**Background**
People who have lost both hands below the elbow, but kept working forearm muscles, need hands that open and close at a muscle signal. A limb-fitting workshop wants a simple pair of myoelectric prosthetic hands: the left worn bare, the right in a skin-coloured cosmetic glove, with two skin electrodes. It needs 200 pairs a year.

**Goals**
- Pinch with 60 N between thumb and fingers, and carry 2 kg in the grip.
- Open at least 70 mm between the pads, gloved or not.
- Go from fully open to shut in 2 s.
- Hold a grip for minutes without draining the battery.
- Let the wearer or a helper pull the hand open with a dead battery, at no more than 150 N on the fingertips.

**Constraints**
- The pair with glove and electrodes weighs at most 900 g.
- A bare hand, shut, is at most 170 mm long from the wrist face and 85 mm wide.
- The existing forearm socket takes a slide 16 mm wide and 16 mm high, pushed in sideways. Its rails need grooves 3 mm wide and 1 mm deep that start 10 mm behind the wrist face. Its stop lies 9.5 mm from the middle contact on the thumb side, and its latch hooks on at 14 mm.
- Three socket contacts at 6 mm pitch, along the slide, give plus, command and ground. The supply is 7.2 V. A command above half the supply opens the hand, below half shuts it, and at half it rests.
- Daily use brings dust, sweat and light splashes.
- Works cost is at most €4,000 a pair.
- The maker is a small precision machine shop. It can pay for one mould, and its gear-cutting machine makes only straight-faced gears.

**Design reasoning**

**What a 60 N pinch asks for**

The fingers' pads lie about 90 mm from their pivot, so 60 N there is 5.4 N m. The thumb must push back just as hard, and whatever drives it adds to the bill. The 2 kg load is only 20 N. Held across the pads, it needs a friction of 20 / (2 × 60) = 0.17. At the wrist it matters more: with the hand open, the load acts 166 mm above the joint to the wrist block and makes 3.3 N m.

**One motor, and two groups that close like tongs**

A motor in each digit would give a grip that adapts. But a 22 mm gear motor weighs 67 g, so five take 335 g of the 450 g that each hand may weigh, and ten motors spoil the cost. I use one motor per hand. Four rigid curved fingers share one shaft, and the thumb turns against them on a parallel pin.

A fixed thumb would be simpler. The glove's padding takes roughly 14 mm, so the fingers alone would have to open 84 mm bare. That is 56 degrees at a 90 mm radius, and 2 s at this drive's 28 degrees a second, with nothing in hand. With a moving thumb, 44 degrees of finger travel and 26 of thumb open the bare pads about 98 mm.

The thumb is 17 mm wide and stands between index and middle finger, so it faces 4 mm of each. Ring and little finger only support larger objects.

**A link that crosses between the pivots**

An 11 mm crank on the finger shaft pulls a 14.7 mm horn on the thumb through a 50.8 mm link. The link crosses the line between the pivots, which makes the two groups turn against each other. The thumb turns 0.48 times as fast as the fingers when shut and 0.72 times when open. The shaft therefore needs 5.4 + 0.48 × 3.3 = 7.0 N m shut, where the pads meet at a slant, and 5.4 + 0.72 × 4.5 = 8.6 N m open.

**A grip that costs no current**

Plain gears would need a brake to hold. A worm needs none if its lead is small enough: a single start of module 1 on 12 mm pitch diameter gives 4.8 degrees. It holds as long as the friction stays above about 0.08.

The worm drives a 32-tooth bronze wheel, of which only six teeth are needed for the travel. A 20:30 spur pair brings the power over from the motor, whose shaft stands beside the worm's. After the gearhead the ratio is 48.

- Speed: 225 rpm × 6 / 48 = 28 degrees a second, or 1.6 s for the whole travel without load.
- Rated torque: 0.23 × 48 × 0.35 = 3.9 N m.
- Stall torque: 0.65 × 48 × 0.35 = 10.9 N m.

The controller cuts off at 2.1 A of 2.6 A, which is 8.8 N m. The full pinch is thus a short overload, after which the worm holds and the current is zero. The efficiency of 0.35 is an estimate, and the margin over 8.6 N m is thin.

**Opening a locked hand**

A worm that holds also traps the wearer when the battery dies. The wheel sector therefore sits on a 1:5 cone of the finger shaft, pressed on by a disc spring with about 1,000 N. The nut is set on the bench until the clutch slips at 9 N m, which is 100 N at the pads. The worm's side force raises this to about 10 N m while gripping, still above the current cut-off. The clutch also caps the tooth load at 10.1 N m / 16 mm = 630 N, against 1,600 N static for the ball thrust bearings on the worm.

**A frame built as a stack**

One solid housing would need deep bores from every side. I split it into body, motor plate and gear case, standing on one another between two 3 mm side plates. The motor hangs from its plate in the body. The far plate runs between ring and little finger, which keeps the frame 47 mm wide inside and leaves only the lightly loaded little finger overhung. That finger sits on a 5 mm hexagon, which passes through the 6 mm bush; the others sit on 7 mm.

The thumb pin is held at both ends, in the near plate and in a lug of the gear case. Held in the plate alone, a 320 N load 8 mm out would put 120 MPa into the 6 mm pin and lever on a 3 mm press fit.

**Materials and processes for 200 pairs**

Ten different digits would need ten moulds, and there is money for one. The digits are therefore milled from aluminium 6061 and pocketed for weight. On the bare left hand, smooth wet metal may give less than the friction of 0.17 that the load needs. The last 20 mm of its thumb, index and middle finger are therefore dipped in the liquid rubber sold for tool handles, about 0.5 mm thick. It keys into the holes in the tips, and a new dip renews it. Body, gear case and wrist block are milled too. Side plates, palm cover and link are laser-cut. Far plate, cover, motor plate, hood, crank, link and sector serve both hands, which doubles their batches and serves the cost aim.

Finger shaft, link pins and spur gears are 42CrMo4. The worm is case-hardened and polished to run on bronze. A straight-faced gear would touch the worm at a point, so the sector has a throat, and its gaps are milled one by one on a dividing head.

The one mould goes to the silicone glove. A sintered nylon inner hand fills its palm and keeps it off the frame's edges; it needs no tooling.

**Wrist, wires and board**

The wrist block is the socket's slide, cut in one piece with its stop plate. Four M2.5 stainless screws hold the hand to it. Pulling a locked hand open loads them with up to 112 N × 166 mm = 18.6 N m. The hand then tilts about the block's edge, and the two screws 12.5 mm from it take up to 18.6 / (2 × 0.0125) = 744 N each. M2 screws yield at 930 N and can be tightened to about 650 N, so the joint would gape. M2.5 screws yield at 1,530 N and can be tightened to 1,070 N. The three contacts lie flush in one acetal strip, so the socket's plus and ground never slide over metal together. Three wires pass through a bushed hole to an 18 × 40 mm driver board on the far plate, and two go on to the motor. The board is lacquered against sweat, all but its sockets and the standoff that takes ground to the frame. No wire crosses a pivot. The motor current shows contact and the ends of travel, so there is no encoder.

Motor, bearings, bushes, clutch spring, fasteners, connectors and electrodes are bought.

**Putting it together and getting back in**

1. Solder the contacts' wires before pressing the contacts in, because the heat would melt the acetal.
2. Build the motor on its plate and the worm in the gear case, and join the two. Screw the wrist block to the body, then this drive.
3. Load the shaft with sector, clutch, ring finger, middle finger, crank and index, and bring it in from the back.
4. Fit the far plate, little finger, board and palm cover.
5. Add the thumb, then the near plate with the thumb pin.
6. On the right hand, slide on the inner hand and roll on the glove.

To reach the board and plugs, three screws free the palm cover, which is eased forward and drawn down past the thumb. On the right hand, glove and inner hand come off first.

**Verdicts**

- Pinch 60 N: not shown with the hand wide open; 8.8 N m available against 8.6 at worst, without the friction in the pivots' bushes and the glove's drag. Both must be measured, and cut-off and clutch set higher to cover them, within the 150 N for opening by hand.
- Payload 2 kg: to be tested in the glove and on the bare left hand, whose rubber-dipped tips need a friction of 0.17. Wet or worn rubber may give less and drop the load, so both belong in the test.
- Opening 70 mm: met bare, at about 97 mm between the rubber-dipped tips; about 84 mm expected in the glove, to be measured.
- Closing in 2 s: 1.6 s without load; to be tested in the glove.
- Holding without current: to be tested, also under vibration.
- Opening by hand below 150 N: 100 to 112 N by calculation; to be tested in the glove.
- Mass 900 g: missed. The estimate is 1,010 g, most of it in the metal frames and drives. Frames and digits must lose at least 110 g, and whatever the sleeve adds; how thin their walls may get has to be worked out.
- Size: met, at about 154 mm long of 170 allowed, and 73 mm wide of 85, over the screw heads.
- Socket and supply: met, with a 16 × 16 mm slide, grooves 3 mm wide and 1 mm deep from 10 mm on, stop at 9.5 mm, latch face at 14 mm, contacts at 6 mm pitch and a 7.2 V motor. The command is not met in full: the hand stands still not only at half the supply but from 45 to 55%, and also above 90% and below 10%, because that means a fault. The buyer must say whether the socket's commands stay clear of these bands, or they must be narrowed. The response to the command is to be tested, because the controller's program is not part of this design.
- Splashes and dust: missed on the bare hand, which has no seals. The right hand relies on its glove, whose open cuff has yet to be tried with water and dust. The left has only its lacquered board, and still needs a sleeve glued up from thin rubber sheet, from the wrist to the roots of the digits, which goes on last and comes off before the palm cover. The sleeve's drag, for which the pinch leaves only 0.2 N m, has to be tested, and whether crank or link catches it.
- Cost: not costed. Machining times, bought parts and the mould's share must be added up against the €4,000 a pair. One motor per hand, shared flat parts and a single mould serve it.

Two other weak spots stay open. The plastic finger bush in the far plate carries about 430 N on 6 × 4 mm, or 18 MPa, so its wear must be tested, and a metal-backed bush fitted if it wears too fast. After the clutch has slipped, a full pulse at the open stop is needed to bring it back into time, which the controller's program must provide.

The model that follows has neither the sleeve nor the lighter frames and digits; both must be made before release.

design.py (build123d, millimetres) builds the pieces and their assembly, and ends with product, the parts list, where each made piece names the folder of its shop programs. Its other words: bodies: what moves as one, the first standing still; joins: how the copies of a body hold; joints: a tree, each at 0 in the pose drawn; stops: copies that meet at the end of a range; loops: pins that close a linkage; couples: gears, screws, belts and cables; followers: pushed along until they touch; cables: drawn only; order: each copy with the way it comes from, and how far; show: about six seconds of the product at work; beside: lies by the product; pushed: stays until it is moved on; part_of: the larger machine; limbs: a latch, tab or flap that bends as part of its piece; yearly: how many are made in a year; spec: the ratings, loads, sizes and flows of such a product; drives: what moves each axis; tools: tool points with their payload. Part 1 of 3:

FILE: design.py
"""A pair of single-motor myoelectric hands: the left one bare, the right one in its glove, and two skin electrodes.

Each hand has its own frame: z from the wrist face to the fingertips, x toward the palm, y toward the little finger
of a left hand. A right hand is its mirror image in y (side = -1).
"""
import math
from collections import Counter
from functools import cache
from typing import NamedTuple

from build123d import *


# ---- Standard parts
PITCH = {2: 0.4, 2.5: 0.45, 3: 0.5, 4: 0.7, 5: 0.8, 9: 0.75}  # ISO metric coarse, and a fine M9
CLEARANCE = {2: 2.2, 2.5: 2.7, 3: 3.2}  # ISO 273 fine
CAP_HEAD = {2: (3.8, 2, 1.5), 2.5: (4.5, 2.5, 2), 5: (8.5, 5, 4)}  # ISO 4762: diameter, height, socket
BUTTON_HEAD = {2.5: (4.7, 1.4, 1.5), 3: (5.7, 1.65, 2), 4: (7.6, 2.2, 2.5)}  # ISO 7380
WASHER = {3: (3.2, 7, 0.5), 4: (4.3, 9, 0.8), 5: (5.3, 10, 1)}  # ISO 7089: bore, outside, thickness
SMALL_WASHER, SHIM = (2.7, 5, 0.5), (6, 12, 0.2)  # ISO 7092 for M2.5, DIN 988
THRUST_BORE, THRUST_D, THRUST_H, THRUST_WASHER_T = 6, 12, 4.5, 1.3  # ball thrust bearing F6-12M, 1600 N static
THRUST_ROOM_D = THRUST_D + 0.3  # the bushes guide the worm, so the housing washers centre themselves
SMALL_BUSH, WEB_BUSH = (4, 5.5, 3), (6, 8, 4)  # ISO 3547 wrapped bushes: bore, outside, length
PIVOT_BUSH, WIRE_BUSH = (6, 8, 4, 12, 1), (6, 8, 8, 12, 1)  # bore, outside, length, flange, its thickness
BUSH_BORE, BUSH_D, BUSH_FLANGE_T = PIVOT_BUSH[0], PIVOT_BUSH[1], PIVOT_BUSH[4]
THUMB_CLIP, LINK_CLIP = (5, 11, 0.7), (3.2, 7, 0.6)  # DIN 6799: groove, outside, thickness
DOWEL_D, DOWEL_L, DOWEL_HOLE, COVER_THREAD, SHORT_THREAD, FAR_THREAD, END_THREAD = 2, 6, 4, 4.8, 5.5, 5.8, 6.5
SET_SCREW, SET_SCREW_L = 3, 3  # ISO 4026
LEAD_IN, END_PLAY, RUNNING_PLAY, SLIP, PRESS = 0.3, 0.1, 0.03, 0.05, 0.03
SHEET_PLAY = 0.3  # end play across a side plate, whose thickness varies

# ---- Axes, as (x, z)
FINGER_AXIS, THUMB_AXIS = (-21, 94.5), (26, 72)
FINGER_ANGLE, THUMB_ANGLE = 40, 65  # of each digit's own x, from the palm direction, with the tips nearly shut
SHUT, OPEN = -5.9, 38  # travel of the fingers from there: the pads meet, or stand 98 apart
OVERRUN = 3  # crank and sector could turn so much further than SHUT, so the whole force goes into the pads

# ---- Side plates
PLATE_T, NEAR_Y, FAR_Y = 3, -27, 20  # the two inner faces
NEAR_PLATE = [(-16, 22, 1.5), (8, 22, 1.5), (8, 65.5, 1.5), (38, 65.5, 6.5), (19, 95, 4), (-27, 102, 6), (-27, 81, 9), (-16, 75, 1.5)]  # x, z, corner radius
FAR_PLATE = [(-16, 16, 1.5), (10.4, 16, 1.5), (10.4, 89, 1.5), (-2.5, 89, 1.5), (-11, 101, 3), (-27, 101, 6), (-27, 87, 6), (-16, 77, 6)]
COLLAR_SCREW, SLOT_W, SLOT_L = (-2.5, 34.5), 5.5, 21
PLATE_SCREW, KNUCKLE_SCREW = (-8, 54.5), (-22, 83)  # the tip of the second holds the inner hand
NEAR_DOWELS, NEAR_DOWEL_L, NEAR_DOWEL_OUT, NEAR_DOWEL_HOLE = [(-11, 27), (-5, 63)], 5, 1.5, 1.8  # blind, from the inner face

# ---- Digits
FINGER_W, HUB_R, EDGE_R = 9, 6.5, 1
THUMB_W = 17  # its pad faces 4 of the index and 4 of the middle finger
INDEX_Y = NEAR_Y + BUSH_FLANGE_T + END_PLAY + FINGER_W / 2
FINGER_PITCH = (FAR_Y - BUSH_FLANGE_T - END_PLAY - FINGER_W / 2 - INDEX_Y) / 2
GRIP_FACE = [(88, -3, 6), (69.5, 6.5, 6), (34, 5, 12)]  # index and middle finger share it, and the slope of their pads
FINGERS = {  # corners from the back of the root, round the tip, to the front of the root
    "Index": [(31, 18, 6), (71, 18.5, 8), (100.5, -0.5, 2.5), (97, -4.5, 3), *GRIP_FACE],
    "Middle": [(31, 18, 6), (74.5, 19.5, 8), (104.5, 1, 2.5), (100, -5, 3), *GRIP_FACE],
    "Ring": [(30, 18.5, 6), (67.5, 20.5, 8), (94.5, 8, 2.5), (92, 3.5, 3), (85.5, 3, 6), (66.5, 6.4, 6), GRIP_FACE[-1]],
    "Little": [(29, 17, 6), (55.5, 20, 8), (78, 13.5, 2.5), (76, 8.5, 3), (70.5, 7.5, 6), (55, 9.5, 6), (31, 6, 12)],
}
FINGER_Y = {name: INDEX_Y + k * FINGER_PITCH for k, name in enumerate(FINGERS)}
THUMB = [(27, -3, 10), (54.5, -2.5, 12), (72.5, 2.5, 3), (78.5, -3, 2.5), (53, -11.5, 10), (22, -13, 12)]
THUMB_HEEL = 0.6  # the horn for the link leaves the thumb at this share of its first segment
TIP_HOLES, TIP_HOLE_D = {"Index": (95, -0.6), "Middle": (99, -0.6), "Ring": (89, 6.8), "Little": (73, 11.2), "Thumb": (72, -1.4)}, 2.5
POCKET_WALL, POCKET_FLOOR, POCKET_R, POCKET_FROM, POCKET_SHORT, THUMB_POCKET_SHORT = 1.5, 1.6, 2.2, 9, 17, 20  # lightening pocket in the far face
SHAFT_HEX, END_HEX, HEX_PLAY, HEX_BLANK_D, HEX_MOUTH_D = 7, 5, 0.05, 8, 8.5  # across flats; the shaft before they are milled, and a hub's countersink
KEY_ANGLE, SET_SCREW_ANGLE = 30, 120  # of the hexagons' keyed corner, and of the flat that the set screws bear on
FINGER_HEX = {name: END_HEX if name == "Little" else SHAFT_HEX for name in FINGERS}
HUB_W = FINGER_PITCH - FINGER_W - END_PLAY  # of the crank, between index and middle finger, and of the thumb's horn

# ---- Four-bar linkage
CRANK_R, CRANK_ANGLE = 11, -143
THUMB_CRANK_R, THUMB_CRANK_ANGLE, EYE_R = 14.7, 110, 4
STOP_ARM, STOP_R, CRANK_PEAK, CRANK_HOLE, CRANK_HOLE_D = 24.5, 4, (23, -1, 4), (18, -11), 4
CRANK_HEEL, CRANK_THROAT = (-14, 1.5), 2  # the flat that is the open stop: its end below the finger axis, with its radius, and its start above
LINK_T, LINK_KNEE, LINK_PLAY = 3, (5, -5.5), 0.2
LINK_PIN_D, LINK_PIN_PLAY, LINK_HEAD_D, LINK_HEAD_T = 4, 0.02, 6, 1
PIVOT_HEAD_D, PIVOT_HEAD_T, PIVOT_DOME, PIN_TAIL, SPACER_D = 11, 2.5, 1.3, 1.5, 9
PIVOT_RAMP = 0.5  # it leads the thumb pin's press fit into the near plate

# ---- Gearing, run in lithium grease
PRESSURE_ANGLE = 20
WORM_M, WORM_D, WORM_L, WORM_BACKLASH = 1, 12, 8, 0.1
WORM_LEAD, LEAD_ANGLE = math.pi * WORM_M, math.degrees(math.atan(WORM_M / WORM_D))  # 4.8 degrees: it locks itself
WORM_NECK_D, WORM_NOSE_D, SHOULDER_R = 9, 4.8, 0.5
SECTOR_Z, SECTOR_TEETH, SECTOR_R, SECTOR_W = 32, 6, 17.5, 8  # six teeth of a throated worm wheel
SECTOR_ANGLE, SECTOR_HUB_R, RIM_FROM = -12, 9.5, 10  # of its middle from the palm direction; from RIM_FROM on it has its whole width
SECTOR_HEEL, SECTOR_NOTCH = (-14.5, 0.5), -8  # the flat that is its open stop, below the finger axis: its end, with its radius, and its start
SPUR_M, PINION_Z, WHEEL_Z, SPUR_BACKLASH, WHEEL_W, PINION_W, PINION_HUB_D, PINION_HUB_L = 0.5, 20, 30, 0.04, 4, 4.4, 8.5, 5
WORM_REACH = (WORM_M * SECTOR_Z + WORM_D) / 2
WORM_X, WORM_Y = FINGER_AXIS[0] + WORM_REACH, FINGER_Y["Middle"] + FINGER_PITCH / 2
MOTOR_X = -1.8
MOTOR_Y = WORM_Y - math.sqrt((SPUR_M * (PINION_Z + WHEEL_Z) / 2) ** 2 - (WORM_X - MOTOR_X) ** 2)

# ---- Slip clutch: a disc spring holds the sector on a cone of the finger shaft
# The nut is set for 9 N m, at about 1000 N and a friction of 0.12. 100 N on the fingers' pads then opens the hand, in its glove and without power.
# Both hands have a right-handed worm, so the cone isn't mirrored either: a grip pushes the sector onto it (10 N m), and opening eases it (8 N m).
CONE_D, CONE_L, CONE_TAPER, SECTOR_HUB_W = 14.5, 4.1, 1 / 5, 4
CONE_STRETCH = 0.03  # the sector's bore is so much smaller, and the spring draws it up to the worm's middle
NUT_THREAD, NUT_FLATS, NUT_T, NECK_FLATS = 9, 11, 2, 8  # the flats on the threaded neck keep the washer from turning
CLUTCH_WASHER_T, CLUTCH_WASHER_PLAY = 0.8, 0.2
SPRING_BORE, SPRING_D, SPRING_T, SPRING_FREE, SPRING_SQUEEZE = 9.2, 18, 1, 1.4, 0.24  # DIN 2093 A18

# ---- Gear motor
MOTOR_D, GEARHEAD_L, CAN_L, MOTOR_BOSS_D, MOTOR_BOSS_H, MOTOR_PCD, MOTOR_TAP = 22, 18.1, 24.2, 12, 2, 17, 4
MOTOR_SHAFT_D, MOTOR_SHAFT_L, MOTOR_FLAT, MOTOR_FLAT_L, TERMINAL_X, TERMINAL_L = 4, 12, 3.5, 8, 7, 2
VOLTS, MOTOR_OHMS = 7.2, 2.5
MOTOR_RPM, MOTOR_RATED, MOTOR_PEAK, GEAR_EFFICIENCY = 225, 0.23, 0.65, 0.35  # rpm without load and N m at the gearhead's shaft; spur, worm and its bearings together

# ---- Frame: body, motor plate and gear case stand on one another between the side plates
BACK_X, FRONT_X, COVER_T, WALL = -16, 10.4, 2, 2
BODY_Z, FLOOR_Z, MOTOR_Z, CASE_Z, DECK_Z = 16, 22.5, 68, 72, 90
BAY_Y, BAY_R, RECESS_R, PAD_X, FOOT_Z = -20, 5.5, 3.5, 5.5, 19.5
CASE_BACK_X, CASE_Y, LUG_T, LUG_R, LUG_ROOT = FINGER_AXIS[0] + HUB_R, -16.5, 4, 6, 14
GEAR_ROOM_H, WHEEL_ROOM_D, PINION_ROOM_D, HUB_ROOM_D, HUB_ROOM_H, HEAD_ROOM_W, HEAD_ROOM_H = 3.2, 17, 12.5, 10, 8.5, 5.4, 2.2
WHEEL_Z0, WEB_T, SPIGOT_Z = 70.5, 4.3, 87.5  # the web lies between the two thrust bearings
SECTOR_ROOM_W, SECTOR_ROOM_Z, LEDGE_Z, SUMP_X, SUMP_Z = 11, 85, 82.5, (-12.8, -6), 80.5  # the sector's teeth dip into the sump's grease
HOOD_D, HOOD_BORE, HOOD_SCREW_Y, HOOD_FLAT, HOOD_TOP_D, HOOD_ROOF = 17, 15, 10.6, -4.5, 13, 102
HOOD_FLANGE_D, HOOD_FLANGE_T, HOOD_TOE = 25.5, 2.5, 9  # the flange ends in a flat at HOOD_TOE, short of the palm cover
WIRE_HOLE, WIRE_WAY = (0, 4), (0, 5.3)  # the bush that lines it, and the wires in it
COVER_Y, COVER_R, COVER_SLOT_PLAY = BAY_Y - WALL, 1.5, 0.4
COVER_FOOT_SCREWS, COVER_TOP_SCREWS = [(-7.5, FOOT_Z), (7.5, FOOT_Z)], [(13, 81)]  # y, z; each clear of the thumb
FAR_FOOT_SCREWS, FAR_TOP_SCREWS = [(-10, FOOT_Z), (6, FOOT_Z)], [(-10, 85.5), (7, 85.5)]  # x, z
FAR_DOWELS = [(-10, 81), (7, 81)]  # both in the gear case, so that no fit spans the stack
PAD_SCREWS, PAD_DOWELS = [(-9, -23.5), (-1.5, -23.5)], [(-13.3, -23.5), (2.8, -23.5)]  # x, y
CASE_SCREWS, CASE_DOWELS = [(-10.5, 16.5), (7, 16.5)], [(7, -13.5), (-2, 17.7)]
TIE_SCREW, TIE_CBORE_D, TIE_CBORE = (-10, -13), 5, 5.5  # it holds the gear case's near side down against the worm's thrust
MOTOR_SCREWS = [(MOTOR_X + way * MOTOR_PCD / 2, MOTOR_Y) for way in (-1, 1)]
HOOD_SCREWS = [(WORM_X, WORM_Y + way * HOOD_SCREW_Y) for way in (-1, 1)]

# ---- Wrist coupling: it slides into the forearm socket along y until its stop plate meets the socket.
# The socket's latch then hooks behind the stop plate's outer face, at WRIST_FROM; the notch only takes its locating tongue
WRIST_W, WRIST_FROM, WRIST_TO, WRIST_NOSE, WRIST_CORNER, STOP_ROOT = 16, -14, 17, 2.5, 1, 2.1
STOP_W, STOP_T, STOP_LOW, NOTCH_R, NOTCH = 27.5, 4.5, 6, 1.6, (5.5, 11, 2)  # from, to, depth
GROOVE_Z, GROOVE_W, GROOVE_DEEP, GROOVE_CUTTER = 10, 3, 1, 12
WRIST_SCREWS = [(x, y) for x in (-4.5, 4.5) for y in (-10.8, 10.8)]  # M2.5, clear of the tapped holes in the body's foot
WRIST_DOWELS = [(0, -11.5), (0, 11.5)]
WRIST_CBORE_D, WRIST_CBORE = 5, 2.7
CONTACT_PITCH, CONTACT_D, CONTACT_T, CONTACT_STEM_D, CONTACT_L, CUP_D, CUP_L = 6, 4, 1.5, 2.5, 9, 1.3, 2.5
CONTACTS = [(0, k * CONTACT_PITCH) for k in (-1, 0, 1)]  # plus, signal, ground
INSULATOR_W, INSULATOR_H, STEM_ROOM_D = 5, 6, 4  # one black strip on a shoulder, so that the socket's plus and ground never slide over metal together
KNURL = (2.5, 5.5)  # along each contact's stem, from and to
WELL_W, WELL_L, WELL_Z = 8.5, 18, 7

# ---- Driver board, on the far plate
BOARD_W, BOARD_L, BOARD_T, BOARD_AT, BOARD_STAND, BOARD_R = 18, 40, 1.6, (-4.5, 45), 5, 1
STANDOFF_FLATS = 4
BOARD_HOLES = [(-5.5, -16.5), (-5.5, 16.5)]
SOCKET_PITCH, SOCKET_X, SOCKET_BODY, SOCKET_H, PIN_HOLE = 2.5, 0.8, (0.7, 6.7), 4.2, 0.95  # JST EH, side entry
SOCKETS = {"Wrist": (3, -6), "Motor": (2, 6)}  # ways, place along the board
WIRE_D = 1.2  # AWG 24, PTFE

# ---- Electrodes
ELECTRODE_L, ELECTRODE_W, ELECTRODE_H, ELECTRODE_BASE, ELECTRODE_BEVEL = 32, 17, 6, 2.2, 2
PAD_W, PAD_T, PAD_PITCH, BAND_X, BAND_W = 6, 0.8, 12.5, 3, 5.5
TRIMMER_X, TRIMMER_D, TRIMMER_GAP = -11, 4, 0.5  # it sets the gain
ELECTRODES = [Pos(-24.5, 171, 0) * Rot(0, 0, 8), Pos(17.5, 217, 0) * Rot(0, 0, 152)]

# ---- Glove: sections of its control cage, in the pose in which it is moulded
GLOVE_OPEN, CUFF_WALL, CUFF_SLANT, CUFF_HEM, GLOVE_CROWN = 20, 2, 0.06, 2, 4
GLOVE_WALL, LINED_SECTIONS, SLEEVE_PLAY = 1.5, 3, 0.4  # beyond those sections each digit is solid, round a socket for its metal
GLOVE_PALM = [  # z of the back, z of the palm, y and x of the back on the thumb side and the little-finger side, x of the palm in eight lanes
    (21, 15, -41, 29, -29, -29, (9, 14, 16, 17, 18, 17, 17, 12)),
    (36, 38, -41, 32, -25, -21, (6, 14, 19, 21, 19, 17, 17, 13)),
    (58, 55, -37, 35, -27, -19, (14, 26, 33, 33, 26, 20, 19, 13)),
    (77, 71, -39, 44, -37, -22, (27, 37, 41, 44, 31, 18, 17, 10)),
    (94, 95, -38, 45, -43, -34, (19, 24, 22, 21, 18, 16, 13, 4)),
    (112, 112, -35, 43, -34, -28, (-4, 2, 2, 3, 4, 4, 0, -3)),
]
GLOVE_LANES = (0.04, 0.18, 0.31, 0.44, 0.56, 0.69, 0.82, 0.96)
CUFF = 2 * len(GLOVE_LANES) + 2  # points in a ring
GLOVE_DIGITS = {  # middle of each section in the digit's own x and y, its shift toward the little finger, width, depth
    "Index": [(35, 13, -1, 15, 24), (50, 14, -1, 18, 23), (70, 12, -2, 19, 24), (87, 1, -3, 20, 22), (101, -8, -3, 19, 20), (106, -14, -5, 11, 9)],
    "Middle": [(38, 13, 0, 14, 24), (52, 14, 0, 16, 22), (73, 14, 0, 17, 21), (89, 3, -1, 17, 20), (103, -3, -1, 18, 18), (108, -7, -2, 10, 9)],
    "Ring": [(35, 12, 0, 14, 24), (51, 13, 0, 16, 21), (69, 15, 0, 16, 22), (82, 10, 0, 18, 19), (93, 7, 1, 17, 16), (98, 5, 1, 9, 7)],
    "Little": [(31, 10, 1, 16, 23), (43, 13, 1, 17, 20), (56, 15, 1, 17, 20), (66, 13, 1, 17, 19), (77, 11, 1, 16, 16), (81, 11, 1, 10, 8)],
    "Thumb": [(24, -7, -5, 33, 34), (40, -8, 0, 22, 23), (55, -8, 0, 22, 22), (68, -2, 0, 22, 21), (80, 2, 0, 21, 18), (86, 1, 1, 11, 8)],
}
NAIL_SIZE, NAIL_FOLD, NAIL_RISE, NAIL_EDGE = 0.85, 0.6, 0.5, 2.5  # its share of the last segment's back; how far it is sunk, raised and stands over the tip
GLOVE_FINGERS, GLOVE_THUMB = [[-45, -55, 116], [49, 55, 200]], [[46, -40, 80], [95, 40, 155]]  # the parts that bend with the digits
FINGER_RING = ((-0.9, -1.04), (0.9, -1.04), (1.05, 0), (0.9, 1.04), (-0.9, 1.04), (-1.05, 0))  # across, toward the nail
THUMB_RING = ((-0.92, 0.78), (-0.36, 1.03), (0.36, 1.03), (0.92, 0.78), (1.04, 0), (0.92, -0.78), (0.36, -1.03), (-0.36, -1.03), (-0.92, -0.78), (-1.04, 0))

# ---- Inner hand: a shell that fills the glove's palm and keeps it off the frame's edges
SHELL_WALL, SHELL_PLAY, GLOVE_STRETCH, SHELL_Z = 1.2, 0.3, 0.3, (26, 82)
SHELL_RIBS, RIB_T = (26, 57), 1.5  # they sit on the frame
THUMB_WINDOW, WINDOW_R = (12, 9, 63), 6  # its corner: from there on the glove moves with the thumb
HEAD_WAY, PALM_WAY = (7, 2), (-16, 12)  # width and depth of the ways for the screw heads; from and to, for stop plate and cover screws
SHELL_BOSS_D, SHELL_EAR_R, SHELL_EAR_T = 15, 3.5, 2.7


class Hand(NamedTuple):
    name: str
    side: int
    place: Location
    opened: float  # degrees of the fingers


LEFT = Hand("left", 1, Location(), 0)
RIGHT = Hand("right", -1, Pos(214, 84, 28) * Rot(0, 0, -32) * Rot(0, 4.8, 0) * Rot(7, 0, 0) * Rot(0, -90, 0), GLOVE_OPEN)
HANDS = (LEFT, RIGHT)
UP = (Align.CENTER, Align.CENTER, Align.MIN)
DOWN = (Align.CENTER, Align.CENTER, Align.MAX)


# ---- Geometry that follows from the sizes
def polar(r, angle, centre=(0, 0)):
    return centre[0] + r * math.cos(math.radians(angle)), centre[1] + r * math.sin(math.radians(angle))


def bearing(a, b):
    return math.degrees(math.atan2(b[1] - a[1], b[0] - a[0]))


def tangent(point, r, way, centre=(0, 0)):
    """Where a line from the point touches the circle; way = 1 on its left, seen from the centre."""
    return polar(r, bearing(centre, point) + way * math.degrees(math.acos(r / math.dist(centre, point))), centre)


def turned(point, angle):
    return polar(math.hypot(*point), bearing((0, 0), point) + angle)


def crank_pin(opened):
    return polar(CRANK_R, CRANK_ANGLE + opened, FINGER_AXIS)


LINK_L = round(math.dist(crank_pin(0), polar(THUMB_CRANK_R, THUMB_CRANK_ANGLE, THUMB_AXIS)), 1)


def thumb_turn(opened):
    """How far the link has turned the thumb; negative as it opens."""
    span = math.dist(THUMB_AXIS, crank_pin(opened))
    inside = math.degrees(math.acos((span**2 + THUMB_CRANK_R**2 - LINK_L**2) / (2 * span * THUMB_CRANK_R)))
    return bearing(THUMB_AXIS, crank_pin(opened)) - inside - THUMB_CRANK_ANGLE


def thumb_pin(opened):
    return polar(THUMB_CRANK_R, THUMB_CRANK_ANGLE + thumb_turn(opened), THUMB_AXIS)


CRANK_EYE = polar(CRANK_R, CRANK_ANGLE - FINGER_ANGLE)
THUMB_EYE = polar(THUMB_CRANK_R, THUMB_CRANK_ANGLE - THUMB_ANGLE)
CRANK_Y = INDEX_Y + FINGER_W / 2 + HUB_W / 2
THUMB_Y = INDEX_Y + FINGER_PITCH / 2
HORN_Y = CRANK_Y - THUMB_Y
LINK_Y = CRANK_Y - HUB_W / 2 - LINK_PLAY - LINK_T / 2
LINK_HEAD_Y, LINK_GROOVE = LINK_Y - LINK_T / 2 - LINK_PLAY, LINK_T + 2 * LINK_PLAY + HUB_W + SLIP
LUG_Y = THUMB_Y + THUMB_W / 2 + BUSH_FLANGE_T + END_PLAY + LUG_T / 2
CLIP_Y = LUG_Y + LUG_T / 2 + SHEET_PLAY
PIVOT_GROOVE = CLIP_Y - NEAR_Y + PLATE_T
SPACER_L = THUMB_Y - THUMB_W / 2 - BUSH_FLANGE_T - END_PLAY - NEAR_Y
SHAFT_FROM, SHAFT_TO = NEAR_Y - PLATE_T - SHEET_PLAY, FINGER_Y["Little"] + FINGER_W / 2 - END_PLAY
CONE_Y, NECK_TO = FINGER_Y["Middle"] + FINGER_W / 2, FINGER_Y["Ring"] - FINGER_W / 2
SHAFT_HEXAGONS = [(SHAFT_HEX, INDEX_Y - FINGER_W / 2, CONE_Y), (SHAFT_HEX, NECK_TO, NECK_TO + FINGER_W), (END_HEX, FINGER_Y["Little"] - FINGER_W / 2, SHAFT_TO)]
CLUTCH_WASHER_Y = WORM_Y - SECTOR_W / 2 + SECTOR_HUB_W
NUT_Y = CLUTCH_WASHER_Y + CLUTCH_WASHER_T + SPRING_FREE - SPRING_SQUEEZE
NUT_THREAD_FROM = NUT_Y - PITCH[NUT_THREAD]
SECTOR_STEP = 360 / SECTOR_Z
GAP_ANGLES = [(k - SECTOR_TEETH / 2) * SECTOR_STEP for k in range(SECTOR_TEETH + 1)]
WEB_Z = WHEEL_Z0 + WHEEL_W + SHIM[2] + THRUST_H  # the shim is picked to leave the worm no end play
WORM_END, WORM_BUSH_Z = WHEEL_Z0 + END_PLAY - FINGER_AXIS[1], HOOD_ROOF - SMALL_BUSH[2]
PINION_Z0 = WHEEL_Z0 - (PINION_W - WHEEL_W) / 2
BOARD_Y = FAR_Y - BOARD_STAND
BOARD_SCREWS = [(BOARD_AT[0] + x, BOARD_AT[1] + z) for x, z in BOARD_HOLES]
GROOVE_FROM = WRIST_FROM + STOP_T + GROOVE_CUTTER / 2 + 0.5


def rounded(corners):
    """A face from corners (x, y, radius)."""
    with BuildSketch(mode=Mode.PRIVATE) as sketch:
        with BuildLine():
            Polyline([c[:2] for c in corners], close=True)
        make_face()
        for x, y, r in corners:
            if r:
                fillet(sketch.vertices().sort_by_distance((x, y, 0))[0], r)
    return sketch.sketch_local


def core(size):
    """Tap drill of a coarse thread."""
    return round(size - PITCH[size], 2)


def pilot(size, depth):
    """Depth of the tap drill under a blind thread."""
    return round(depth + 2.5 * PITCH[size], 1)


@cache
def tapped(size, depth):
    """The room of a blind tapped hole, from z = 0 down."""
    with BuildPart(mode=Mode.PRIVATE) as hole:
        Cylinder(size / 2, depth, align=DOWN)
        Cylinder(core(size) / 2, pilot(size, depth), align=DOWN)
    return hole.part


@cache
def seat(d, depth):
    """The room of a reamed or bored hole with its lead-in, from z = 0 down."""
    with BuildPart(mode=Mode.PRIVATE) as hole:
        Cylinder(d / 2, depth, align=DOWN)
        Cone(d / 2, d / 2 + LEAD_IN, LEAD_IN, align=DOWN)
    return hole.part


def on_face(axis, level, way, spots):
    """Places on the face at that level which looks along way * axis; spots are the other two coordinates."""
    k = "xyz".index(axis)
    return [Plane(origin=(*s[:k], level, *s[k:]), z_dir=[way * (i == k) for i in range(3)]).location for s in spots]


def hexagon(flats):
    """The corner on +x is cut back as a key, so that a hub goes on in one way only."""
    with BuildSketch(mode=Mode.PRIVATE) as sketch:
        RegularPolygon(flats / 2, 6, major_radius=False)
        split(bisect_by=Plane.YZ.offset(flats / 2), keep=Keep.BOTTOM)
    return sketch.sketch_local


def flats_room(section, d, low, high):
    """What is milled off a shaft of that diameter to leave the section."""
    with BuildPart(mode=Mode.PRIVATE) as room:
        with BuildSketch(Plane.XY.offset(low)):
            Circle(d)
            add(section, mode=Mode.SUBTRACT)
        extrude(amount=high - low)
    return room.part


def hub_room(flats, width):
    """The room of a hub's hexagon, with its countersinks and the hole of its set screw."""
    with BuildPart(mode=Mode.PRIVATE) as room:
        extrude(Rot(0, 0, KEY_ANGLE) * hexagon(flats), width / 2, both=True)
        if flats == SHAFT_HEX:
            with Locations(*on_face("z", width / 2, 1, [(0, 0)]), *on_face("z", -width / 2, -1, [(0, 0)])):
                Cone(1, HEX_MOUTH_D / 2, HEX_MOUTH_D / 2 - 1, align=DOWN)
        with Locations(Rot(0, 0, SET_SCREW_ANGLE) * Rot(0, 90, 0)):
            Cylinder(SET_SCREW / 2, 2 * HUB_R, align=UP)
    return room.part


def involute_teeth(module, teeth, backlash):
    """The face of a spur gear; a tooth lies on +x."""
    pitch_r = module * teeth / 2
    base_r, root_r, tip_r = pitch_r * math.cos(math.radians(PRESSURE_ANGLE)), pitch_r - 1.25 * module, pitch_r + module

    def unrolled(r):
        angle = math.acos(min(base_r / r, 1))
        return math.degrees(math.tan(angle) - angle)

    def half(r):
        return math.degrees((math.pi * module / 2 - backlash) / (2 * pitch_r)) + unrolled(pitch_r) - unrolled(r)

    step, flank = 360 / teeth, (max(base_r, root_r + 0.2 * module), pitch_r, tip_r)
    foot = half(flank[0]) + math.degrees(0.1 * module / root_r)  # the tooth widens into its root
    with BuildSketch(mode=Mode.PRIVATE) as sketch:
        with BuildLine():
            for k in range(teeth):
                for way in (-1, 1):
                    ThreePointArc(*(polar(r, k * step + way * half(r)) for r in flank))
                    Line(polar(flank[0], k * step + way * half(flank[0])), polar(root_r, k * step + way * foot))
                ThreePointArc(*(polar(tip_r, k * step + way * half(tip_r)) for way in (-1, 0, 1)))
                ThreePointArc(*(polar(root_r, k * step + a) for a in (foot, step / 2, step - foot)))
        make_face()
    return sketch.sketch_local


# ---- Frame
def make_near_plate(side):
    with BuildPart() as plate:
        extrude(rounded(NEAR_PLATE), PLATE_T / 2, both=True)
        with BuildSketch():
            with Locations(FINGER_AXIS):
                Circle(BUSH_D / 2)
            with Locations(THUMB_AXIS):
                Circle(BUSH_BORE / 2)
            with Locations(PLATE_SCREW):
                Circle(CLEARANCE[3] / 2)
            with Locations(KNUCKLE_SCREW):
                Circle(2.5 / 2)  # M2.5
            with Locations(COLLAR_SCREW):
                SlotOverall(SLOT_L, SLOT_W, rotation=90)
        extrude(amount=PLATE_T, both=True, mode=Mode.SUBTRACT)
        with Locations(*on_face("z", -PLATE_T / 2, -1, NEAR_DOWELS)):
            Cylinder((DOWEL_D + SLIP) / 2, NEAR_DOWEL_HOLE, align=DOWN, mode=Mode.SUBTRACT)
        if side < 0:
            mirror(about=Plane.XY, mode=Mode.REPLACE)
    return plate.part


def make_far_plate():
    with BuildPart() as plate:
        extrude(rounded(FAR_PLATE), PLATE_T / 2, both=True)
        with Locations(FINGER_AXIS):
            Hole(BUSH_D / 2)
        with Locations(*FAR_FOOT_SCREWS, *FAR_TOP_SCREWS):
            Hole(CLEARANCE[3] / 2)
        with Locations(*FAR_DOWELS):
            Hole((DOWEL_D + SLIP) / 2)
        with Locations(*BOARD_SCREWS):
            Hole(CLEARANCE[2] / 2)
    return plate.part


def make_palm_cover():
    slot_w, slot_z = LUG_T + 2 * COVER_SLOT_PLAY, THUMB_AXIS[1] - LUG_R - LUG_T / 2
    with BuildPart() as cover:
        extrude(rounded([(COVER_Y, BODY_Z, COVER_R), (FAR_Y, BODY_Z, COVER_R), (FAR_Y, DECK_Z, COVER_R), (CASE_Y, DECK_Z, COVER_R), (CASE_Y, CASE_Z + 4, 4), (COVER_Y, CASE_Z, 4)]), COVER_T / 2, both=True)
        with BuildSketch():
            with Locations((LUG_Y, DECK_Z)):
                SlotOverall(2 * (DECK_Z - slot_z), slot_w, rotation=90)
        extrude(amount=COVER_T, both=True, mode=Mode.SUBTRACT)
        with Locations(*COVER_FOOT_SCREWS, *COVER_TOP_SCREWS):
            Hole(CLEARANCE[3] / 2)
    return cover.part


def make_body(side):
    with BuildPart() as body:
        with Locations((BACK_X, NEAR_Y, BODY_Z)):
            Box(FRONT_X - BACK_X, FAR_Y - NEAR_Y, MOTOR_Z - BODY_Z, align=Align.MIN)
        bay = rounded([(BAY_Y, FLOOR_Z, BAY_R), (FAR_Y, FLOOR_Z, 0), (FAR_Y, MOTOR_Z, 0), (BAY_Y, MOTOR_Z, 0)])
        extrude(Plane.YZ.offset(FRONT_X) * bay, FRONT_X - BACK_X - WALL, dir=(-1, 0, 0), mode=Mode.SUBTRACT)
        recess = rounded([(NEAR_Y, FOOT_Z, 0), (COVER_Y, FOOT_Z, RECESS_R), (COVER_Y, MOTOR_Z, 0), (NEAR_Y, MOTOR_Z, 0)])
        extrude(Plane.YZ.offset(FRONT_X) * recess, FRONT_X - PAD_X, dir=(-1, 0, 0), mode=Mode.SUBTRACT)
        for size, spot in ((5, COLLAR_SCREW), (3, PLATE_SCREW)):
            with Locations(*on_face("y", NEAR_Y, -1, [spot])):
                Cylinder(size / 2, BAY_Y - NEAR_Y, align=DOWN, mode=Mode.SUBTRACT)
        with Locations(*on_face("x", FRONT_X, 1, COVER_FOOT_SCREWS)):
            add(tapped(3, COVER_THREAD), mode=Mode.SUBTRACT)
        with Locations(*on_face("y", FAR_Y, 1, FAR_FOOT_SCREWS)):
            add(tapped(3, FAR_THREAD), mode=Mode.SUBTRACT)
        with Locations(*on_face("z", MOTOR_Z, 1, PAD_SCREWS)):
            add(tapped(2.5, SHORT_THREAD), mode=Mode.SUBTRACT)
        with Locations(*on_face("z", MOTOR_Z, 1, PAD_DOWELS), *on_face("y", NEAR_Y, -1, NEAR_DOWELS), *on_face("z", BODY_Z, -1, WRIST_DOWELS)):
            add(seat(DOWEL_D, DOWEL_HOLE), mode=Mode.SUBTRACT)
        for d, spots in ((2.5, WRIST_SCREWS), (WIRE_BUSH[1], [WIRE_HOLE])):
            with Locations(*on_face("z", BODY_Z, -1, spots)):
                Cylinder(d / 2, FLOOR_Z - BODY_Z, align=DOWN, mode=Mode.SUBTRACT)
        if side < 0:
            mirror(about=Plane.XZ, mode=Mode.REPLACE)
    return body.part


def motor_plate_outline():
    return rounded([(x, y, COVER_R) for x, y in ((BACK_X, NEAR_Y), (PAD_X, NEAR_Y), (FRONT_X, COVER_Y), (FRONT_X, FAR_Y), (BACK_X, FAR_Y))])


def make_motor_plate():
    """Both faces are milled, because the thumb pin spans body, plate and gear case."""
    with BuildPart() as plate:
        extrude(motor_plate_outline(), (CASE_Z - MOTOR_Z) / 2, both=True)
        with Locations((MOTOR_X, MOTOR_Y)):
            Hole((MOTOR_BOSS_D + SLIP) / 2)
        with Locations((WORM_X, WORM_Y)):
            Hole(WHEEL_ROOM_D / 2)
        with Locations(*MOTOR_SCREWS, *PAD_SCREWS, *CASE_SCREWS):
            Hole(CLEARANCE[2.5] / 2)
        with Locations(TIE_SCREW):
            Hole(2.5 / 2)  # M2.5
        with Locations(*CASE_DOWELS, *PAD_DOWELS):
            Hole((DOWEL_D + SLIP) / 2)
    return plate.part


def lug_outline():
    """The gear case seen along the pivots, with the lug that carries the thumb pin."""
    top, root = (FRONT_X, DECK_Z), (LUG_ROOT + 2, CASE_Z)
    with BuildSketch(mode=Mode.PRIVATE) as sketch:
        add(rounded([(CASE_BACK_X, CASE_Z, 0), (*root, LUG_R), (*tangent(root, LUG_R, 1, THUMB_AXIS), 0), (*tangent(top, LUG_R, -1, THUMB_AXIS), 0), (*top, 0), (CASE_BACK_X, DECK_Z, 0)]))
        with Locations(THUMB_AXIS):
            Circle(LUG_R)
    return sketch.sketch_local


def sector_rooms():
    """The three pockets that the sector turns in, each with the height of its floor."""
    def pocket(low, high):
        return rounded([(x, WORM_Y + way * SECTOR_ROOM_W / 2, POCKET_R) for x, way in ((low, -1), (high, -1), (high, 1), (low, 1))])

    return [(pocket(SUMP_X[0], WORM_X), SECTOR_ROOM_Z), (pocket(CASE_BACK_X - 2 * POCKET_R, SUMP_X[1]), LEDGE_Z), (pocket(*SUMP_X), SUMP_Z)]


def make_gear_case(side):
    worm, motor = (WORM_X, WORM_Y), (MOTOR_X, MOTOR_Y)
    with BuildPart() as case:
        with Locations((CASE_BACK_X, CASE_Y, CASE_Z)):
            Box(FRONT_X - CASE_BACK_X, FAR_Y - CASE_Y, DECK_Z - CASE_Z, align=Align.MIN)
        extrude(Plane.XZ.offset(-LUG_Y) * lug_outline(), LUG_T / 2, both=True)
        with Locations(*on_face("y", LUG_Y - LUG_T / 2, -1, [THUMB_AXIS])):
            add(seat(BUSH_BORE + SLIP, LUG_T), mode=Mode.SUBTRACT)
        for d, centre, height in ((WHEEL_ROOM_D, worm, GEAR_ROOM_H), (PINION_ROOM_D, motor, GEAR_ROOM_H), (HUB_ROOM_D, motor, HUB_ROOM_H)):
            with Locations((*centre, CASE_Z)):
                Cylinder(d / 2, height, align=UP, mode=Mode.SUBTRACT)
        with BuildSketch(Plane.XY.offset(CASE_Z)):
            with Locations(motor):
                SlotCenterToCenter(MOTOR_PCD, HEAD_ROOM_W)
        extrude(amount=HEAD_ROOM_H, mode=Mode.SUBTRACT)
        with Locations(*on_face("z", CASE_Z + GEAR_ROOM_H, -1, [worm])):
            add(seat(THRUST_ROOM_D, WEB_Z - CASE_Z - GEAR_ROOM_H), mode=Mode.SUBTRACT)
        for d, mouth, floor in ((HOOD_D, DECK_Z, SPIGOT_Z), (THRUST_ROOM_D, SPIGOT_Z, WEB_Z + WEB_T), (WEB_BUSH[1], WEB_Z + WEB_T, WEB_Z)):
            with Locations((*worm, mouth)):
                add(seat(d, mouth - floor), mode=Mode.SUBTRACT)
        for room, floor in sector_rooms():
            extrude(Plane.XY.offset(floor) * room, DECK_Z - floor, mode=Mode.SUBTRACT)
        with Locations(*on_face("x", FRONT_X, 1, COVER_TOP_SCREWS)):
            add(tapped(3, COVER_THREAD), mode=Mode.SUBTRACT)
        with Locations(*on_face("y", FAR_Y, 1, FAR_TOP_SCREWS)):
            add(tapped(3, FAR_THREAD), mode=Mode.SUBTRACT)
        with Locations(*on_face("z", DECK_Z, 1, HOOD_SCREWS)):
            add(tapped(2, COVER_THREAD), mode=Mode.SUBTRACT)
        with Locations(*on_face("z", CASE_Z, -1, CASE_SCREWS)):
            add(tapped(2.5, SHORT_THREAD), mode=Mode.SUBTRACT)
        with Locations((*TIE_SCREW, DECK_Z)):
            CounterBoreHole(CLEARANCE[2.5] / 2, TIE_CBORE_D / 2, TIE_CBORE, DECK_Z - CASE_Z)
        with Locations(*on_face("y", FAR_Y, 1, FAR_DOWELS), *on_face("z", CASE_Z, -1, CASE_DOWELS)):
            add(seat(DOWEL_D, DOWEL_HOLE), mode=Mode.SUBTRACT)
        if side < 0:
            mirror(about=Plane.XZ, mode=Mode.REPLACE)
    return case.part


def hood_flange():
    """It stands on the deck well ahead of its screws, because each grip pushes the worm toward the palm."""
    with BuildSketch(mode=Mode.PRIVATE) as sketch:
        Circle(HOOD_FLANGE_D / 2)
        split(bisect_by=Plane.YZ.offset(HOOD_TOE), keep=Keep.BOTTOM)
    return sketch.sketch_local


def make_worm_hood():
    """It guards the worm and carries its upper bush. z = 0 is the gear case's deck."""
    r, height = HOOD_D / 2, HOOD_ROOF - DECK_Z
    with BuildPart() as hood:
        Cylinder(r, height, align=UP)
        chamfer(hood.edges().group_by(Axis.Z)[-1], r - HOOD_TOP_D / 2)
        Cylinder(r - RUNNING_PLAY / 2, DECK_Z - SPIGOT_Z - LEAD_IN, align=DOWN)
        extrude(hood_flange(), HOOD_FLANGE_T, dir=(0, 0, 1))
        with Locations((0, 0, WORM_BUSH_Z - DECK_Z)):
            Cylinder(HOOD_BORE / 2, WORM_BUSH_Z - SPIGOT_Z, align=DOWN, mode=Mode.SUBTRACT)
        with Locations((0, 0, height)):
            add(seat(*SMALL_BUSH[1:]), mode=Mode.SUBTRACT)
        with Locations((0, HOOD_SCREW_Y), (0, -HOOD_SCREW_Y)):
            Hole(CLEARANCE[2] / 2)
        split(bisect_by=Plane.YZ.offset(HOOD_FLAT))  # the window for the sector, 12 wide
    return hood.part


def wrist_outline(inset=0):
    """The slide seen from the wrist face, without its stop plate."""
    x, y = WRIST_W / 2 - inset, WRIST_TO - inset
    return rounded([(-x, WRIST_FROM, 0), (x, WRIST_FROM, 0), (x, y, WRIST_CORNER), (-x, y, WRIST_CORNER)])


def stop_wing(way):
    """One half of the stop plate: toward the palm (1) or the back (-1)."""
    stop_y, half = WRIST_FROM + STOP_T, WRIST_W / 2
    corners = [(0, WRIST_FROM, 0), (STOP_W / 2, WRIST_FROM, 0), (STOP_W / 2, stop_y, 0), (half, stop_y, STOP_ROOT), (half, 0, 0), (0, 0, 0)]
    return rounded([(way * x, y, r) for x, y, r in corners[::way]])


def insulator_outline(over=0):
    with BuildSketch(mode=Mode.PRIVATE) as sketch:
        SlotCenterToCenter(2 * CONTACT_PITCH, INSULATOR_W + over, rotation=90)
    return sketch.sketch_local


def make_wrist_block(side):
    stop_y, half = WRIST_FROM + STOP_T, WRIST_W / 2
    with BuildPart() as block:
        extrude(wrist_outline(), BODY_Z)
        with BuildSketch(Plane.YZ):
            Polygon((WRIST_TO - WRIST_NOSE, 0), (WRIST_TO, 0), (WRIST_TO, WRIST_NOSE), align=None)
        extrude(amount=half, both=True, mode=Mode.SUBTRACT)
        for way, height in ((1, BODY_Z), (-1, STOP_LOW)):
            extrude(stop_wing(way), height, dir=(0, 0, 1))
        with BuildSketch(Plane.XY.offset(GROOVE_Z)):  # the groove that the socket's rails run in
            with Locations((0, GROOVE_FROM)):
                Rectangle(STOP_W, 2 * WRIST_TO, align=(Align.CENTER, Align.MIN))
                with GridLocations(WRIST_W - 2 * GROOVE_DEEP + GROOVE_CUTTER, 0, 2, 1):
                    Circle(GROOVE_CUTTER / 2)
            add(wrist_outline(GROOVE_DEEP), mode=Mode.SUBTRACT)
        extrude(amount=GROOVE_W, mode=Mode.SUBTRACT)
        low, high, deep = NOTCH
        notch = rounded([(stop_y - deep, low, NOTCH_R), (stop_y + 3, low, 0), (stop_y + 3, high, 0), (stop_y - deep, high, NOTCH_R)])
        extrude(Plane.YZ.offset(half) * notch, STOP_W / 2, dir=(1, 0, 0), mode=Mode.SUBTRACT)
        with BuildSketch(Plane.XY.offset(WELL_Z)):
            SlotOverall(WELL_L, WELL_W, rotation=90)
        extrude(amount=BODY_Z, mode=Mode.SUBTRACT)
        with Locations(*on_face("z", 0, -1, WRIST_SCREWS)):
            CounterBoreHole(CLEARANCE[2.5] / 2, WRIST_CBORE_D / 2, WRIST_CBORE, BODY_Z)
        extrude(insulator_outline(), INSULATOR_H, dir=(0, 0, 1), mode=Mode.SUBTRACT)
        with Locations(*on_face("z", 0, -1, CONTACTS)):
            Hole(STEM_ROOM_D / 2, WELL_Z)
        with Locations(*on_face("z", BODY_Z, 1, WRIST_DOWELS)):
            add(seat(DOWEL_D + SLIP, DOWEL_HOLE), mode=Mode.SUBTRACT)
        if side < 0:
            mirror(about=Plane.XZ, mode=Mode.REPLACE)
    return block.part


def make_insulator():
    with BuildPart() as insulator:
        extrude(insulator_outline(SLIP), INSULATOR_H / 2, both=True)
        chamfer(insulator.edges().group_by(Axis.Z)[-1], LEAD_IN)
        with Locations(*on_face("z", -INSULATOR_H / 2, -1, CONTACTS)):
            CounterBoreHole(CONTACT_STEM_D / 2, (CONTACT_D + SLIP) / 2, CONTACT_T, INSULATOR_H)
    return insulator.part


def make_contact():
    with BuildPart() as contact:
        Cylinder(CONTACT_D / 2, CONTACT_T, align=UP)
        Cylinder((CONTACT_STEM_D + 2 * PRESS) / 2, CONTACT_L, align=UP)
        chamfer(contact.edges().group_by(Axis.Z)[-1], LEAD_IN)
        with Locations((0, 0, CONTACT_L)):
            Cylinder(CUP_D / 2, CUP_L, align=DOWN, mode=Mode.SUBTRACT)  # solder cup
    return contact.part


# ---- Digits: each lies flat about z = 0 with its pivot at the origin
def digit_corners(corners):
    return [(*tangent(corners[0][:2], HUB_R, 1), 0), *corners, (*tangent(corners[-1][:2], HUB_R, -1), 0)]


def digit_pocket(corners, short=POCKET_SHORT):
    """The lightening pocket inside a digit's outline; it ends short of the tip."""
    tip = max(c[0] for c in corners)
    with BuildSketch(mode=Mode.PRIVATE) as sketch:
        add(rounded([(x, y, 0) for x, y, _ in digit_corners(corners)]))
        offset(amount=-POCKET_WALL, kind=Kind.INTERSECTION)
        with Locations((POCKET_FROM, 0)):
            Rectangle(tip - short - POCKET_FROM, tip, align=(Align.MIN, Align.CENTER), mode=Mode.INTERSECT)
        fillet(sketch.vertices(), POCKET_R)
    return sketch.sketch_local


def digit_outline(corners):
    with BuildSketch(mode=Mode.PRIVATE) as sketch:
        add(rounded(digit_corners(corners)))
        Circle(HUB_R)
    return sketch.sketch_local


def make_finger(name, side):
    with BuildPart() as finger:
        extrude(digit_outline(FINGERS[name]), FINGER_W / 2, both=True)
        fillet(finger.faces().filter_by(Plane.XY).edges(), EDGE_R)
        extrude(Plane.XY.offset(FINGER_W / 2 - POCKET_FLOOR) * digit_pocket(FINGERS[name]), FINGER_W, dir=(0, 0, -1), mode=Mode.SUBTRACT)
        with Locations(TIP_HOLES[name]):
            Hole(TIP_HOLE_D / 2)
        add(hub_room(FINGER_HEX[name], FINGER_W), mode=Mode.SUBTRACT)
        if side < 0:
            mirror(about=Plane.XY, mode=Mode.REPLACE)
    return finger.part


def thumb_outline():
    """The thumb with the horn that takes the link."""
    back = THUMB_CRANK_ANGLE - THUMB_ANGLE + math.degrees(math.acos((HUB_R - EYE_R) / THUMB_CRANK_R))
    front = tangent(THUMB[0][:2], HUB_R, 1)
    heel = [a + (b - a) * THUMB_HEEL for a, b in zip(front, THUMB[0])]
    horn = [(*polar(HUB_R, back), 0), (*polar(EYE_R, back, THUMB_EYE), 0), (*tangent(heel, EYE_R, 1, THUMB_EYE), 0), (*heel, EYE_R)]
    with BuildSketch(mode=Mode.PRIVATE) as sketch:
        add(rounded([*horn, *digit_corners(THUMB)[1:]]))
        Circle(HUB_R)
        with Locations(THUMB_EYE):
            Circle(EYE_R)
    return sketch.sketch_local


def make_thumb(side):
    with BuildPart() as thumb:
        extrude(digit_outline(THUMB), THUMB_W / 2, both=True)
        fillet(thumb.faces().filter_by(Plane.XY).edges(), EDGE_R)
        with BuildSketch(Plane.XY.offset(-HORN_Y)):
            add(thumb_outline())
            add(digit_outline(THUMB), mode=Mode.SUBTRACT)
        extrude(amount=HUB_W / 2, both=True)
        extrude(Plane.XY.offset(THUMB_W / 2 - POCKET_FLOOR) * digit_pocket(THUMB, THUMB_POCKET_SHORT), THUMB_W, dir=(0, 0, -1), mode=Mode.SUBTRACT)
        for way in (-1, 1):
            with Locations(*on_face("z", way * THUMB_W / 2, way, [(0, 0)])):
                add(seat(BUSH_D, THUMB_W / 2), mode=Mode.SUBTRACT)
        for d, spot in ((LINK_PIN_D, THUMB_EYE), (TIP_HOLE_D, TIP_HOLES["Thumb"])):
            with Locations(spot):
                Hole(d / 2)
        if side < 0:
            mirror(about=Plane.XY, mode=Mode.REPLACE)
    return thumb.part


def crank_outline():
    """Its flat heel lands on the gear case's back when the hand is open; its arm stands just over the deck when it is shut."""
    arm = polar(STOP_ARM, math.degrees(math.asin((DECK_Z + STOP_R - FINGER_AXIS[1]) / STOP_ARM)) - SHUT + OVERRUN - FINGER_ANGLE)
    throat, heel = (turned((HUB_R, z), -OPEN - FINGER_ANGLE) for z in (CRANK_THROAT, CRANK_HEEL[0]))
    peak, back = CRANK_PEAK[:2], bearing((0, 0), CRANK_EYE) - math.degrees(math.acos((HUB_R - EYE_R) / CRANK_R))
    corners = [(*tangent(peak, HUB_R, 1), 0), CRANK_PEAK, (*tangent(peak, STOP_R, -1, arm), 0), (*tangent(throat, STOP_R, 1, arm), 0), (*throat, POCKET_R),
               (*heel, CRANK_HEEL[1]), (*tangent(heel, EYE_R, -1, CRANK_EYE), 0), (*polar(EYE_R, back, CRANK_EYE), 0), (*polar(HUB_R, back), 0)]
    with BuildSketch(mode=Mode.PRIVATE) as sketch:
        add(rounded(corners))
        for centre, r in (((0, 0), HUB_R), (arm, STOP_R), (CRANK_EYE, EYE_R)):
            with Locations(centre):
                Circle(r)
    return sketch.sketch_local


def make_crank():
    """It drives the link."""
    with BuildPart() as crank:
        extrude(crank_outline(), HUB_W / 2, both=True)
        add(hub_room(SHAFT_HEX, HUB_W), mode=Mode.SUBTRACT)
        for d, spot in ((LINK_PIN_D, CRANK_EYE), (CRANK_HOLE_D, CRANK_HOLE)):
            with Locations(spot):
                Hole(d / 2)
    return crank.part


def make_link():
    with BuildPart() as link:
        with BuildSketch() as outline:
            for eye in ((0, 0), (LINK_L, 0)):
                with Locations(((eye[0] + LINK_KNEE[0]) / 2, LINK_KNEE[1] / 2)):
                    SlotCenterToCenter(math.dist(eye, LINK_KNEE), 2 * EYE_R, rotation=bearing(eye, LINK_KNEE))
            fillet(outline.vertices().sort_by_distance((LINK_KNEE[0] + 1, LINK_KNEE[1] + EYE_R, 0))[0], 5)
        extrude(amount=LINK_T / 2, both=True)
        with Locations((0, 0), (LINK_L, 0)):
            Hole(SMALL_BUSH[1] / 2)
    return link.part


def clip_groove(clip, level):
    """The room of a clip's groove, from that level down."""
    return Pos(0, 0, level - clip[2] - SLIP) * make_ring(*clip[:2], clip[2] + SLIP)

def make_link_pin():
    """It passes through link and eye, and a clip holds it. z = 0 is the underside of its head."""
    with BuildPart() as pin:
        Cylinder(LINK_HEAD_D / 2, LINK_HEAD_T, align=UP)
        Cylinder((LINK_PIN_D - LINK_PIN_PLAY) / 2, LINK_GROOVE + LINK_CLIP[2] + PIN_TAIL, align=DOWN)
        chamfer(pin.edges().group_by(Axis.Z)[0], LEAD_IN)
        add(clip_groove(LINK_CLIP, -LINK_GROOVE), mode=Mode.SUBTRACT)
    return pin.part


def make_thumb_pin():
    """z = 0 is the underside of its head."""
    r = PIVOT_HEAD_D / 2
    with BuildPart() as pin:
        with BuildSketch(Plane.XZ):
            with BuildLine():
                Polyline((0, PIVOT_HEAD_T), (0, 0), (r, 0), (r, PIVOT_HEAD_T - PIVOT_DOME))
                TangentArc((0, PIVOT_HEAD_T), (r, PIVOT_HEAD_T - PIVOT_DOME), tangent=(1, 0))
            make_face()
        revolve(axis=Axis.Z)
        Cylinder((BUSH_BORE + PRESS) / 2, PLATE_T, align=DOWN)
        with Locations((0, 0, -PLATE_T)):
            Cone((BUSH_BORE - RUNNING_PLAY) / 2, (BUSH_BORE + PRESS) / 2, PIVOT_RAMP, align=DOWN)
        Cylinder((BUSH_BORE - RUNNING_PLAY) / 2, PIVOT_GROOVE + THUMB_CLIP[2] + PIN_TAIL, align=DOWN)
        chamfer(pin.edges().group_by(Axis.Z)[0], LEAD_IN)
        add(clip_groove(THUMB_CLIP, -PIVOT_GROOVE), mode=Mode.SUBTRACT)
    return pin.part


def make_thumb_spacer():
    with BuildPart() as spacer:
        Cylinder(SPACER_D / 2, SPACER_L, align=UP)
        Hole((BUSH_BORE + END_PLAY) / 2)
        chamfer(spacer.edges().filter_by(GeomType.CIRCLE), LEAD_IN)
    return spacer.part


def cone_d(y):
    return CONE_D - CONE_TAPER * (y - CONE_Y)


def clutch_y(y, side):
    """The nut lies beside the ring finger in a left hand, and beside the middle finger in a right one."""
    return WORM_Y + side * (y - WORM_Y)


def shaft_halves(side):
    """The turned finger shaft from each end to the cone's big end, as (diameter, y). Each hexagon begins with a lead-in."""
    journal, nose, ramp = BUSH_BORE - RUNNING_PLAY, SHAFT_HEX - 2 * LEAD_IN, (HEX_BLANK_D - SHAFT_HEX) / 2 + LEAD_IN
    (_, near, _), (_, _, far), _ = SHAFT_HEXAGONS
    tip, neck_from = END_HEX - 2 * LEAD_IN, CONE_Y + CONE_L
    ends = ([(journal - 2 * LEAD_IN, SHAFT_FROM), (journal, SHAFT_FROM + LEAD_IN), (journal, near), (nose, near), (HEX_BLANK_D, near + ramp)],
            [(tip, SHAFT_TO), (journal, SHAFT_TO - (journal - tip) / 2), (journal, far), (nose, far), (HEX_BLANK_D, far - ramp)])
    shoulder = [(HEX_BLANK_D, CONE_Y), (CONE_D, CONE_Y)]
    neck = [(HEX_BLANK_D, NECK_TO), (NUT_THREAD, NECK_TO - (NUT_THREAD - HEX_BLANK_D) / 2), (NUT_THREAD, neck_from), (cone_d(neck_from), neck_from), (CONE_D, CONE_Y)]
    return [end + [(d, clutch_y(y, side)) for d, y in middle] for end, middle in zip(ends, (shoulder, neck)[::side])]


def make_finger_shaft(side):
    """Its z is the hand's y."""
    near, far = shaft_halves(side)
    with BuildPart() as shaft:
        with BuildSketch(Plane.XZ):
            Polygon((0, SHAFT_FROM), *((d / 2, y) for d, y in near[:-1] + far[::-1]), (0, SHAFT_TO), align=None)
        revolve(axis=Axis.Z)
        for flats, low, high in SHAFT_HEXAGONS:
            add(flats_room(hexagon(flats - HEX_PLAY), HEX_BLANK_D, low, high), mode=Mode.SUBTRACT)
        add(flats_room(neck_section(), NUT_THREAD, *sorted(clutch_y(y, side) for y in (CONE_Y + CONE_L, NECK_TO))), mode=Mode.SUBTRACT)
        with Locations(*on_face("z", SHAFT_FROM, -1, [(0, 0)])):
            add(tapped(4, END_THREAD), mode=Mode.SUBTRACT)
    return shaft.part


# ---- Clutch and gearing
def neck_section(play=0):
    with BuildSketch(mode=Mode.PRIVATE) as sketch:
        Rectangle(NUT_THREAD + 1, NECK_FLATS + play)
        if play:
            Circle((NUT_THREAD + play) / 2, mode=Mode.INTERSECT)
    return sketch.sketch_local


def make_clutch_washer():
    """It turns with the shaft, so that the slipping sector can't undo the nut."""
    with BuildPart() as washer:
        with BuildSketch():
            Circle(SPRING_D / 2)
            add(neck_section(CLUTCH_WASHER_PLAY), mode=Mode.SUBTRACT)
        extrude(amount=CLUTCH_WASHER_T / 2, both=True)
    return washer.part


def sector_outline():
    """Hub, fan and heels, alike on both sides so that it serves both hands.

    After the clutch has slipped, its own stops keep it in mesh: the fan's toe on the gear case's ledge, or the heel on its back.
    """
    shut, opened, end = SECTOR_ANGLE + SHUT - OVERRUN, SECTOR_ANGLE + OPEN, GAP_ANGLES[0]
    ledge, heel = LEDGE_Z - FINGER_AXIS[1], turned((HUB_R, SECTOR_HEEL[0]), -opened)
    half = [(*polar(SECTOR_R, end), 0), (*polar(ledge / math.sin(math.radians(shut + end)), end), 0), (*turned((HUB_R - 1, ledge), -shut), 0),
            (*turned((HUB_R, SECTOR_NOTCH), -opened), POCKET_R), (*heel, SECTOR_HEEL[1]), (*tangent(heel, SECTOR_HUB_R, -1), 0)]
    with BuildSketch(mode=Mode.PRIVATE) as sketch:
        add(rounded(half + [(x, -y, r) for x, y, r in half[::-1]]))
        Circle(SECTOR_HUB_R)
        with BuildLine():
            ThreePointArc(*(polar(SECTOR_R, way * end) for way in (1, 0, -1)))
            Line(polar(SECTOR_R, -end), polar(SECTOR_R, end))
        make_face()
    return sketch.sketch_local


def gap_section(h):
    """A tooth gap at h from the sector's middle: what the worm's thread sweeps there as the two roll on each other."""
    pitch_r, slope, rise = WORM_M * SECTOR_Z / 2, math.tan(math.radians(PRESSURE_ANGLE)), WORM_LEAD / (2 * math.pi)
    root, tip = (WORM_REACH - math.sqrt((WORM_D / 2 + k * WORM_M) ** 2 - h**2) for k in (1.25, 1))

    def flank(x, way):
        r = math.hypot(WORM_REACH - x, h)
        y = way * (WORM_LEAD / 4 + WORM_BACKLASH / 2 - (r - WORM_D / 2) * slope) + rise * math.atan2(h, WORM_REACH - x)
        meets = (pitch_r - x) / (way * slope * (WORM_REACH - x) / r + rise * h / r**2)
        return y, turned((x, meets), math.degrees((y - meets) / pitch_r))

    feet = [(root, flank(tip, way)[0]) for way in (-1, 1)]
    flanks = [[flank(tip + (SECTOR_R - tip) * k / 4, way)[1] for k in range(5)] for way in (-1, 1)]
    with BuildSketch(Plane.XY.offset(h), mode=Mode.PRIVATE) as sketch:
        with BuildLine():
            Polyline(flanks[0][0], *feet, flanks[1][0])
            for points in flanks:
                Spline(*points)
            Line(flanks[0][-1], flanks[1][-1])
        make_face()
    return sketch.sketch


@cache
def tooth_gap():
    with BuildPart(mode=Mode.PRIVATE) as gap:
        loft([gap_section(k * (SECTOR_W / 4 + END_PLAY)) for k in range(-2, 3)])
    return gap.part


def sector_bore(z):
    return cone_d(WORM_Y + z) - CONE_STRETCH


def make_sector():
    """The middle of its fan lies on +x; the clutch's washer sits on its +z side."""
    with BuildPart() as sector:
        extrude(sector_outline(), SECTOR_W / 2, both=True)
        with Locations((RIM_FROM, 0, SECTOR_HUB_W - SECTOR_W / 2)):
            Box(2 * SECTOR_R, 2 * SECTOR_R, SECTOR_W, align=(Align.MAX, Align.CENTER, Align.MIN), mode=Mode.SUBTRACT)
        Cone(sector_bore(-SECTOR_W / 2) / 2, sector_bore(SECTOR_W / 2) / 2, SECTOR_W, mode=Mode.SUBTRACT)
        with Locations(Rot(0, 0, 180)):
            Torus(WORM_REACH, WORM_D / 2 - WORM_M, mode=Mode.SUBTRACT)  # the throat
        with Locations(*(Rot(0, 0, angle) for angle in GAP_ANGLES)):
            add(tooth_gap(), mode=Mode.SUBTRACT)
    return sector.part
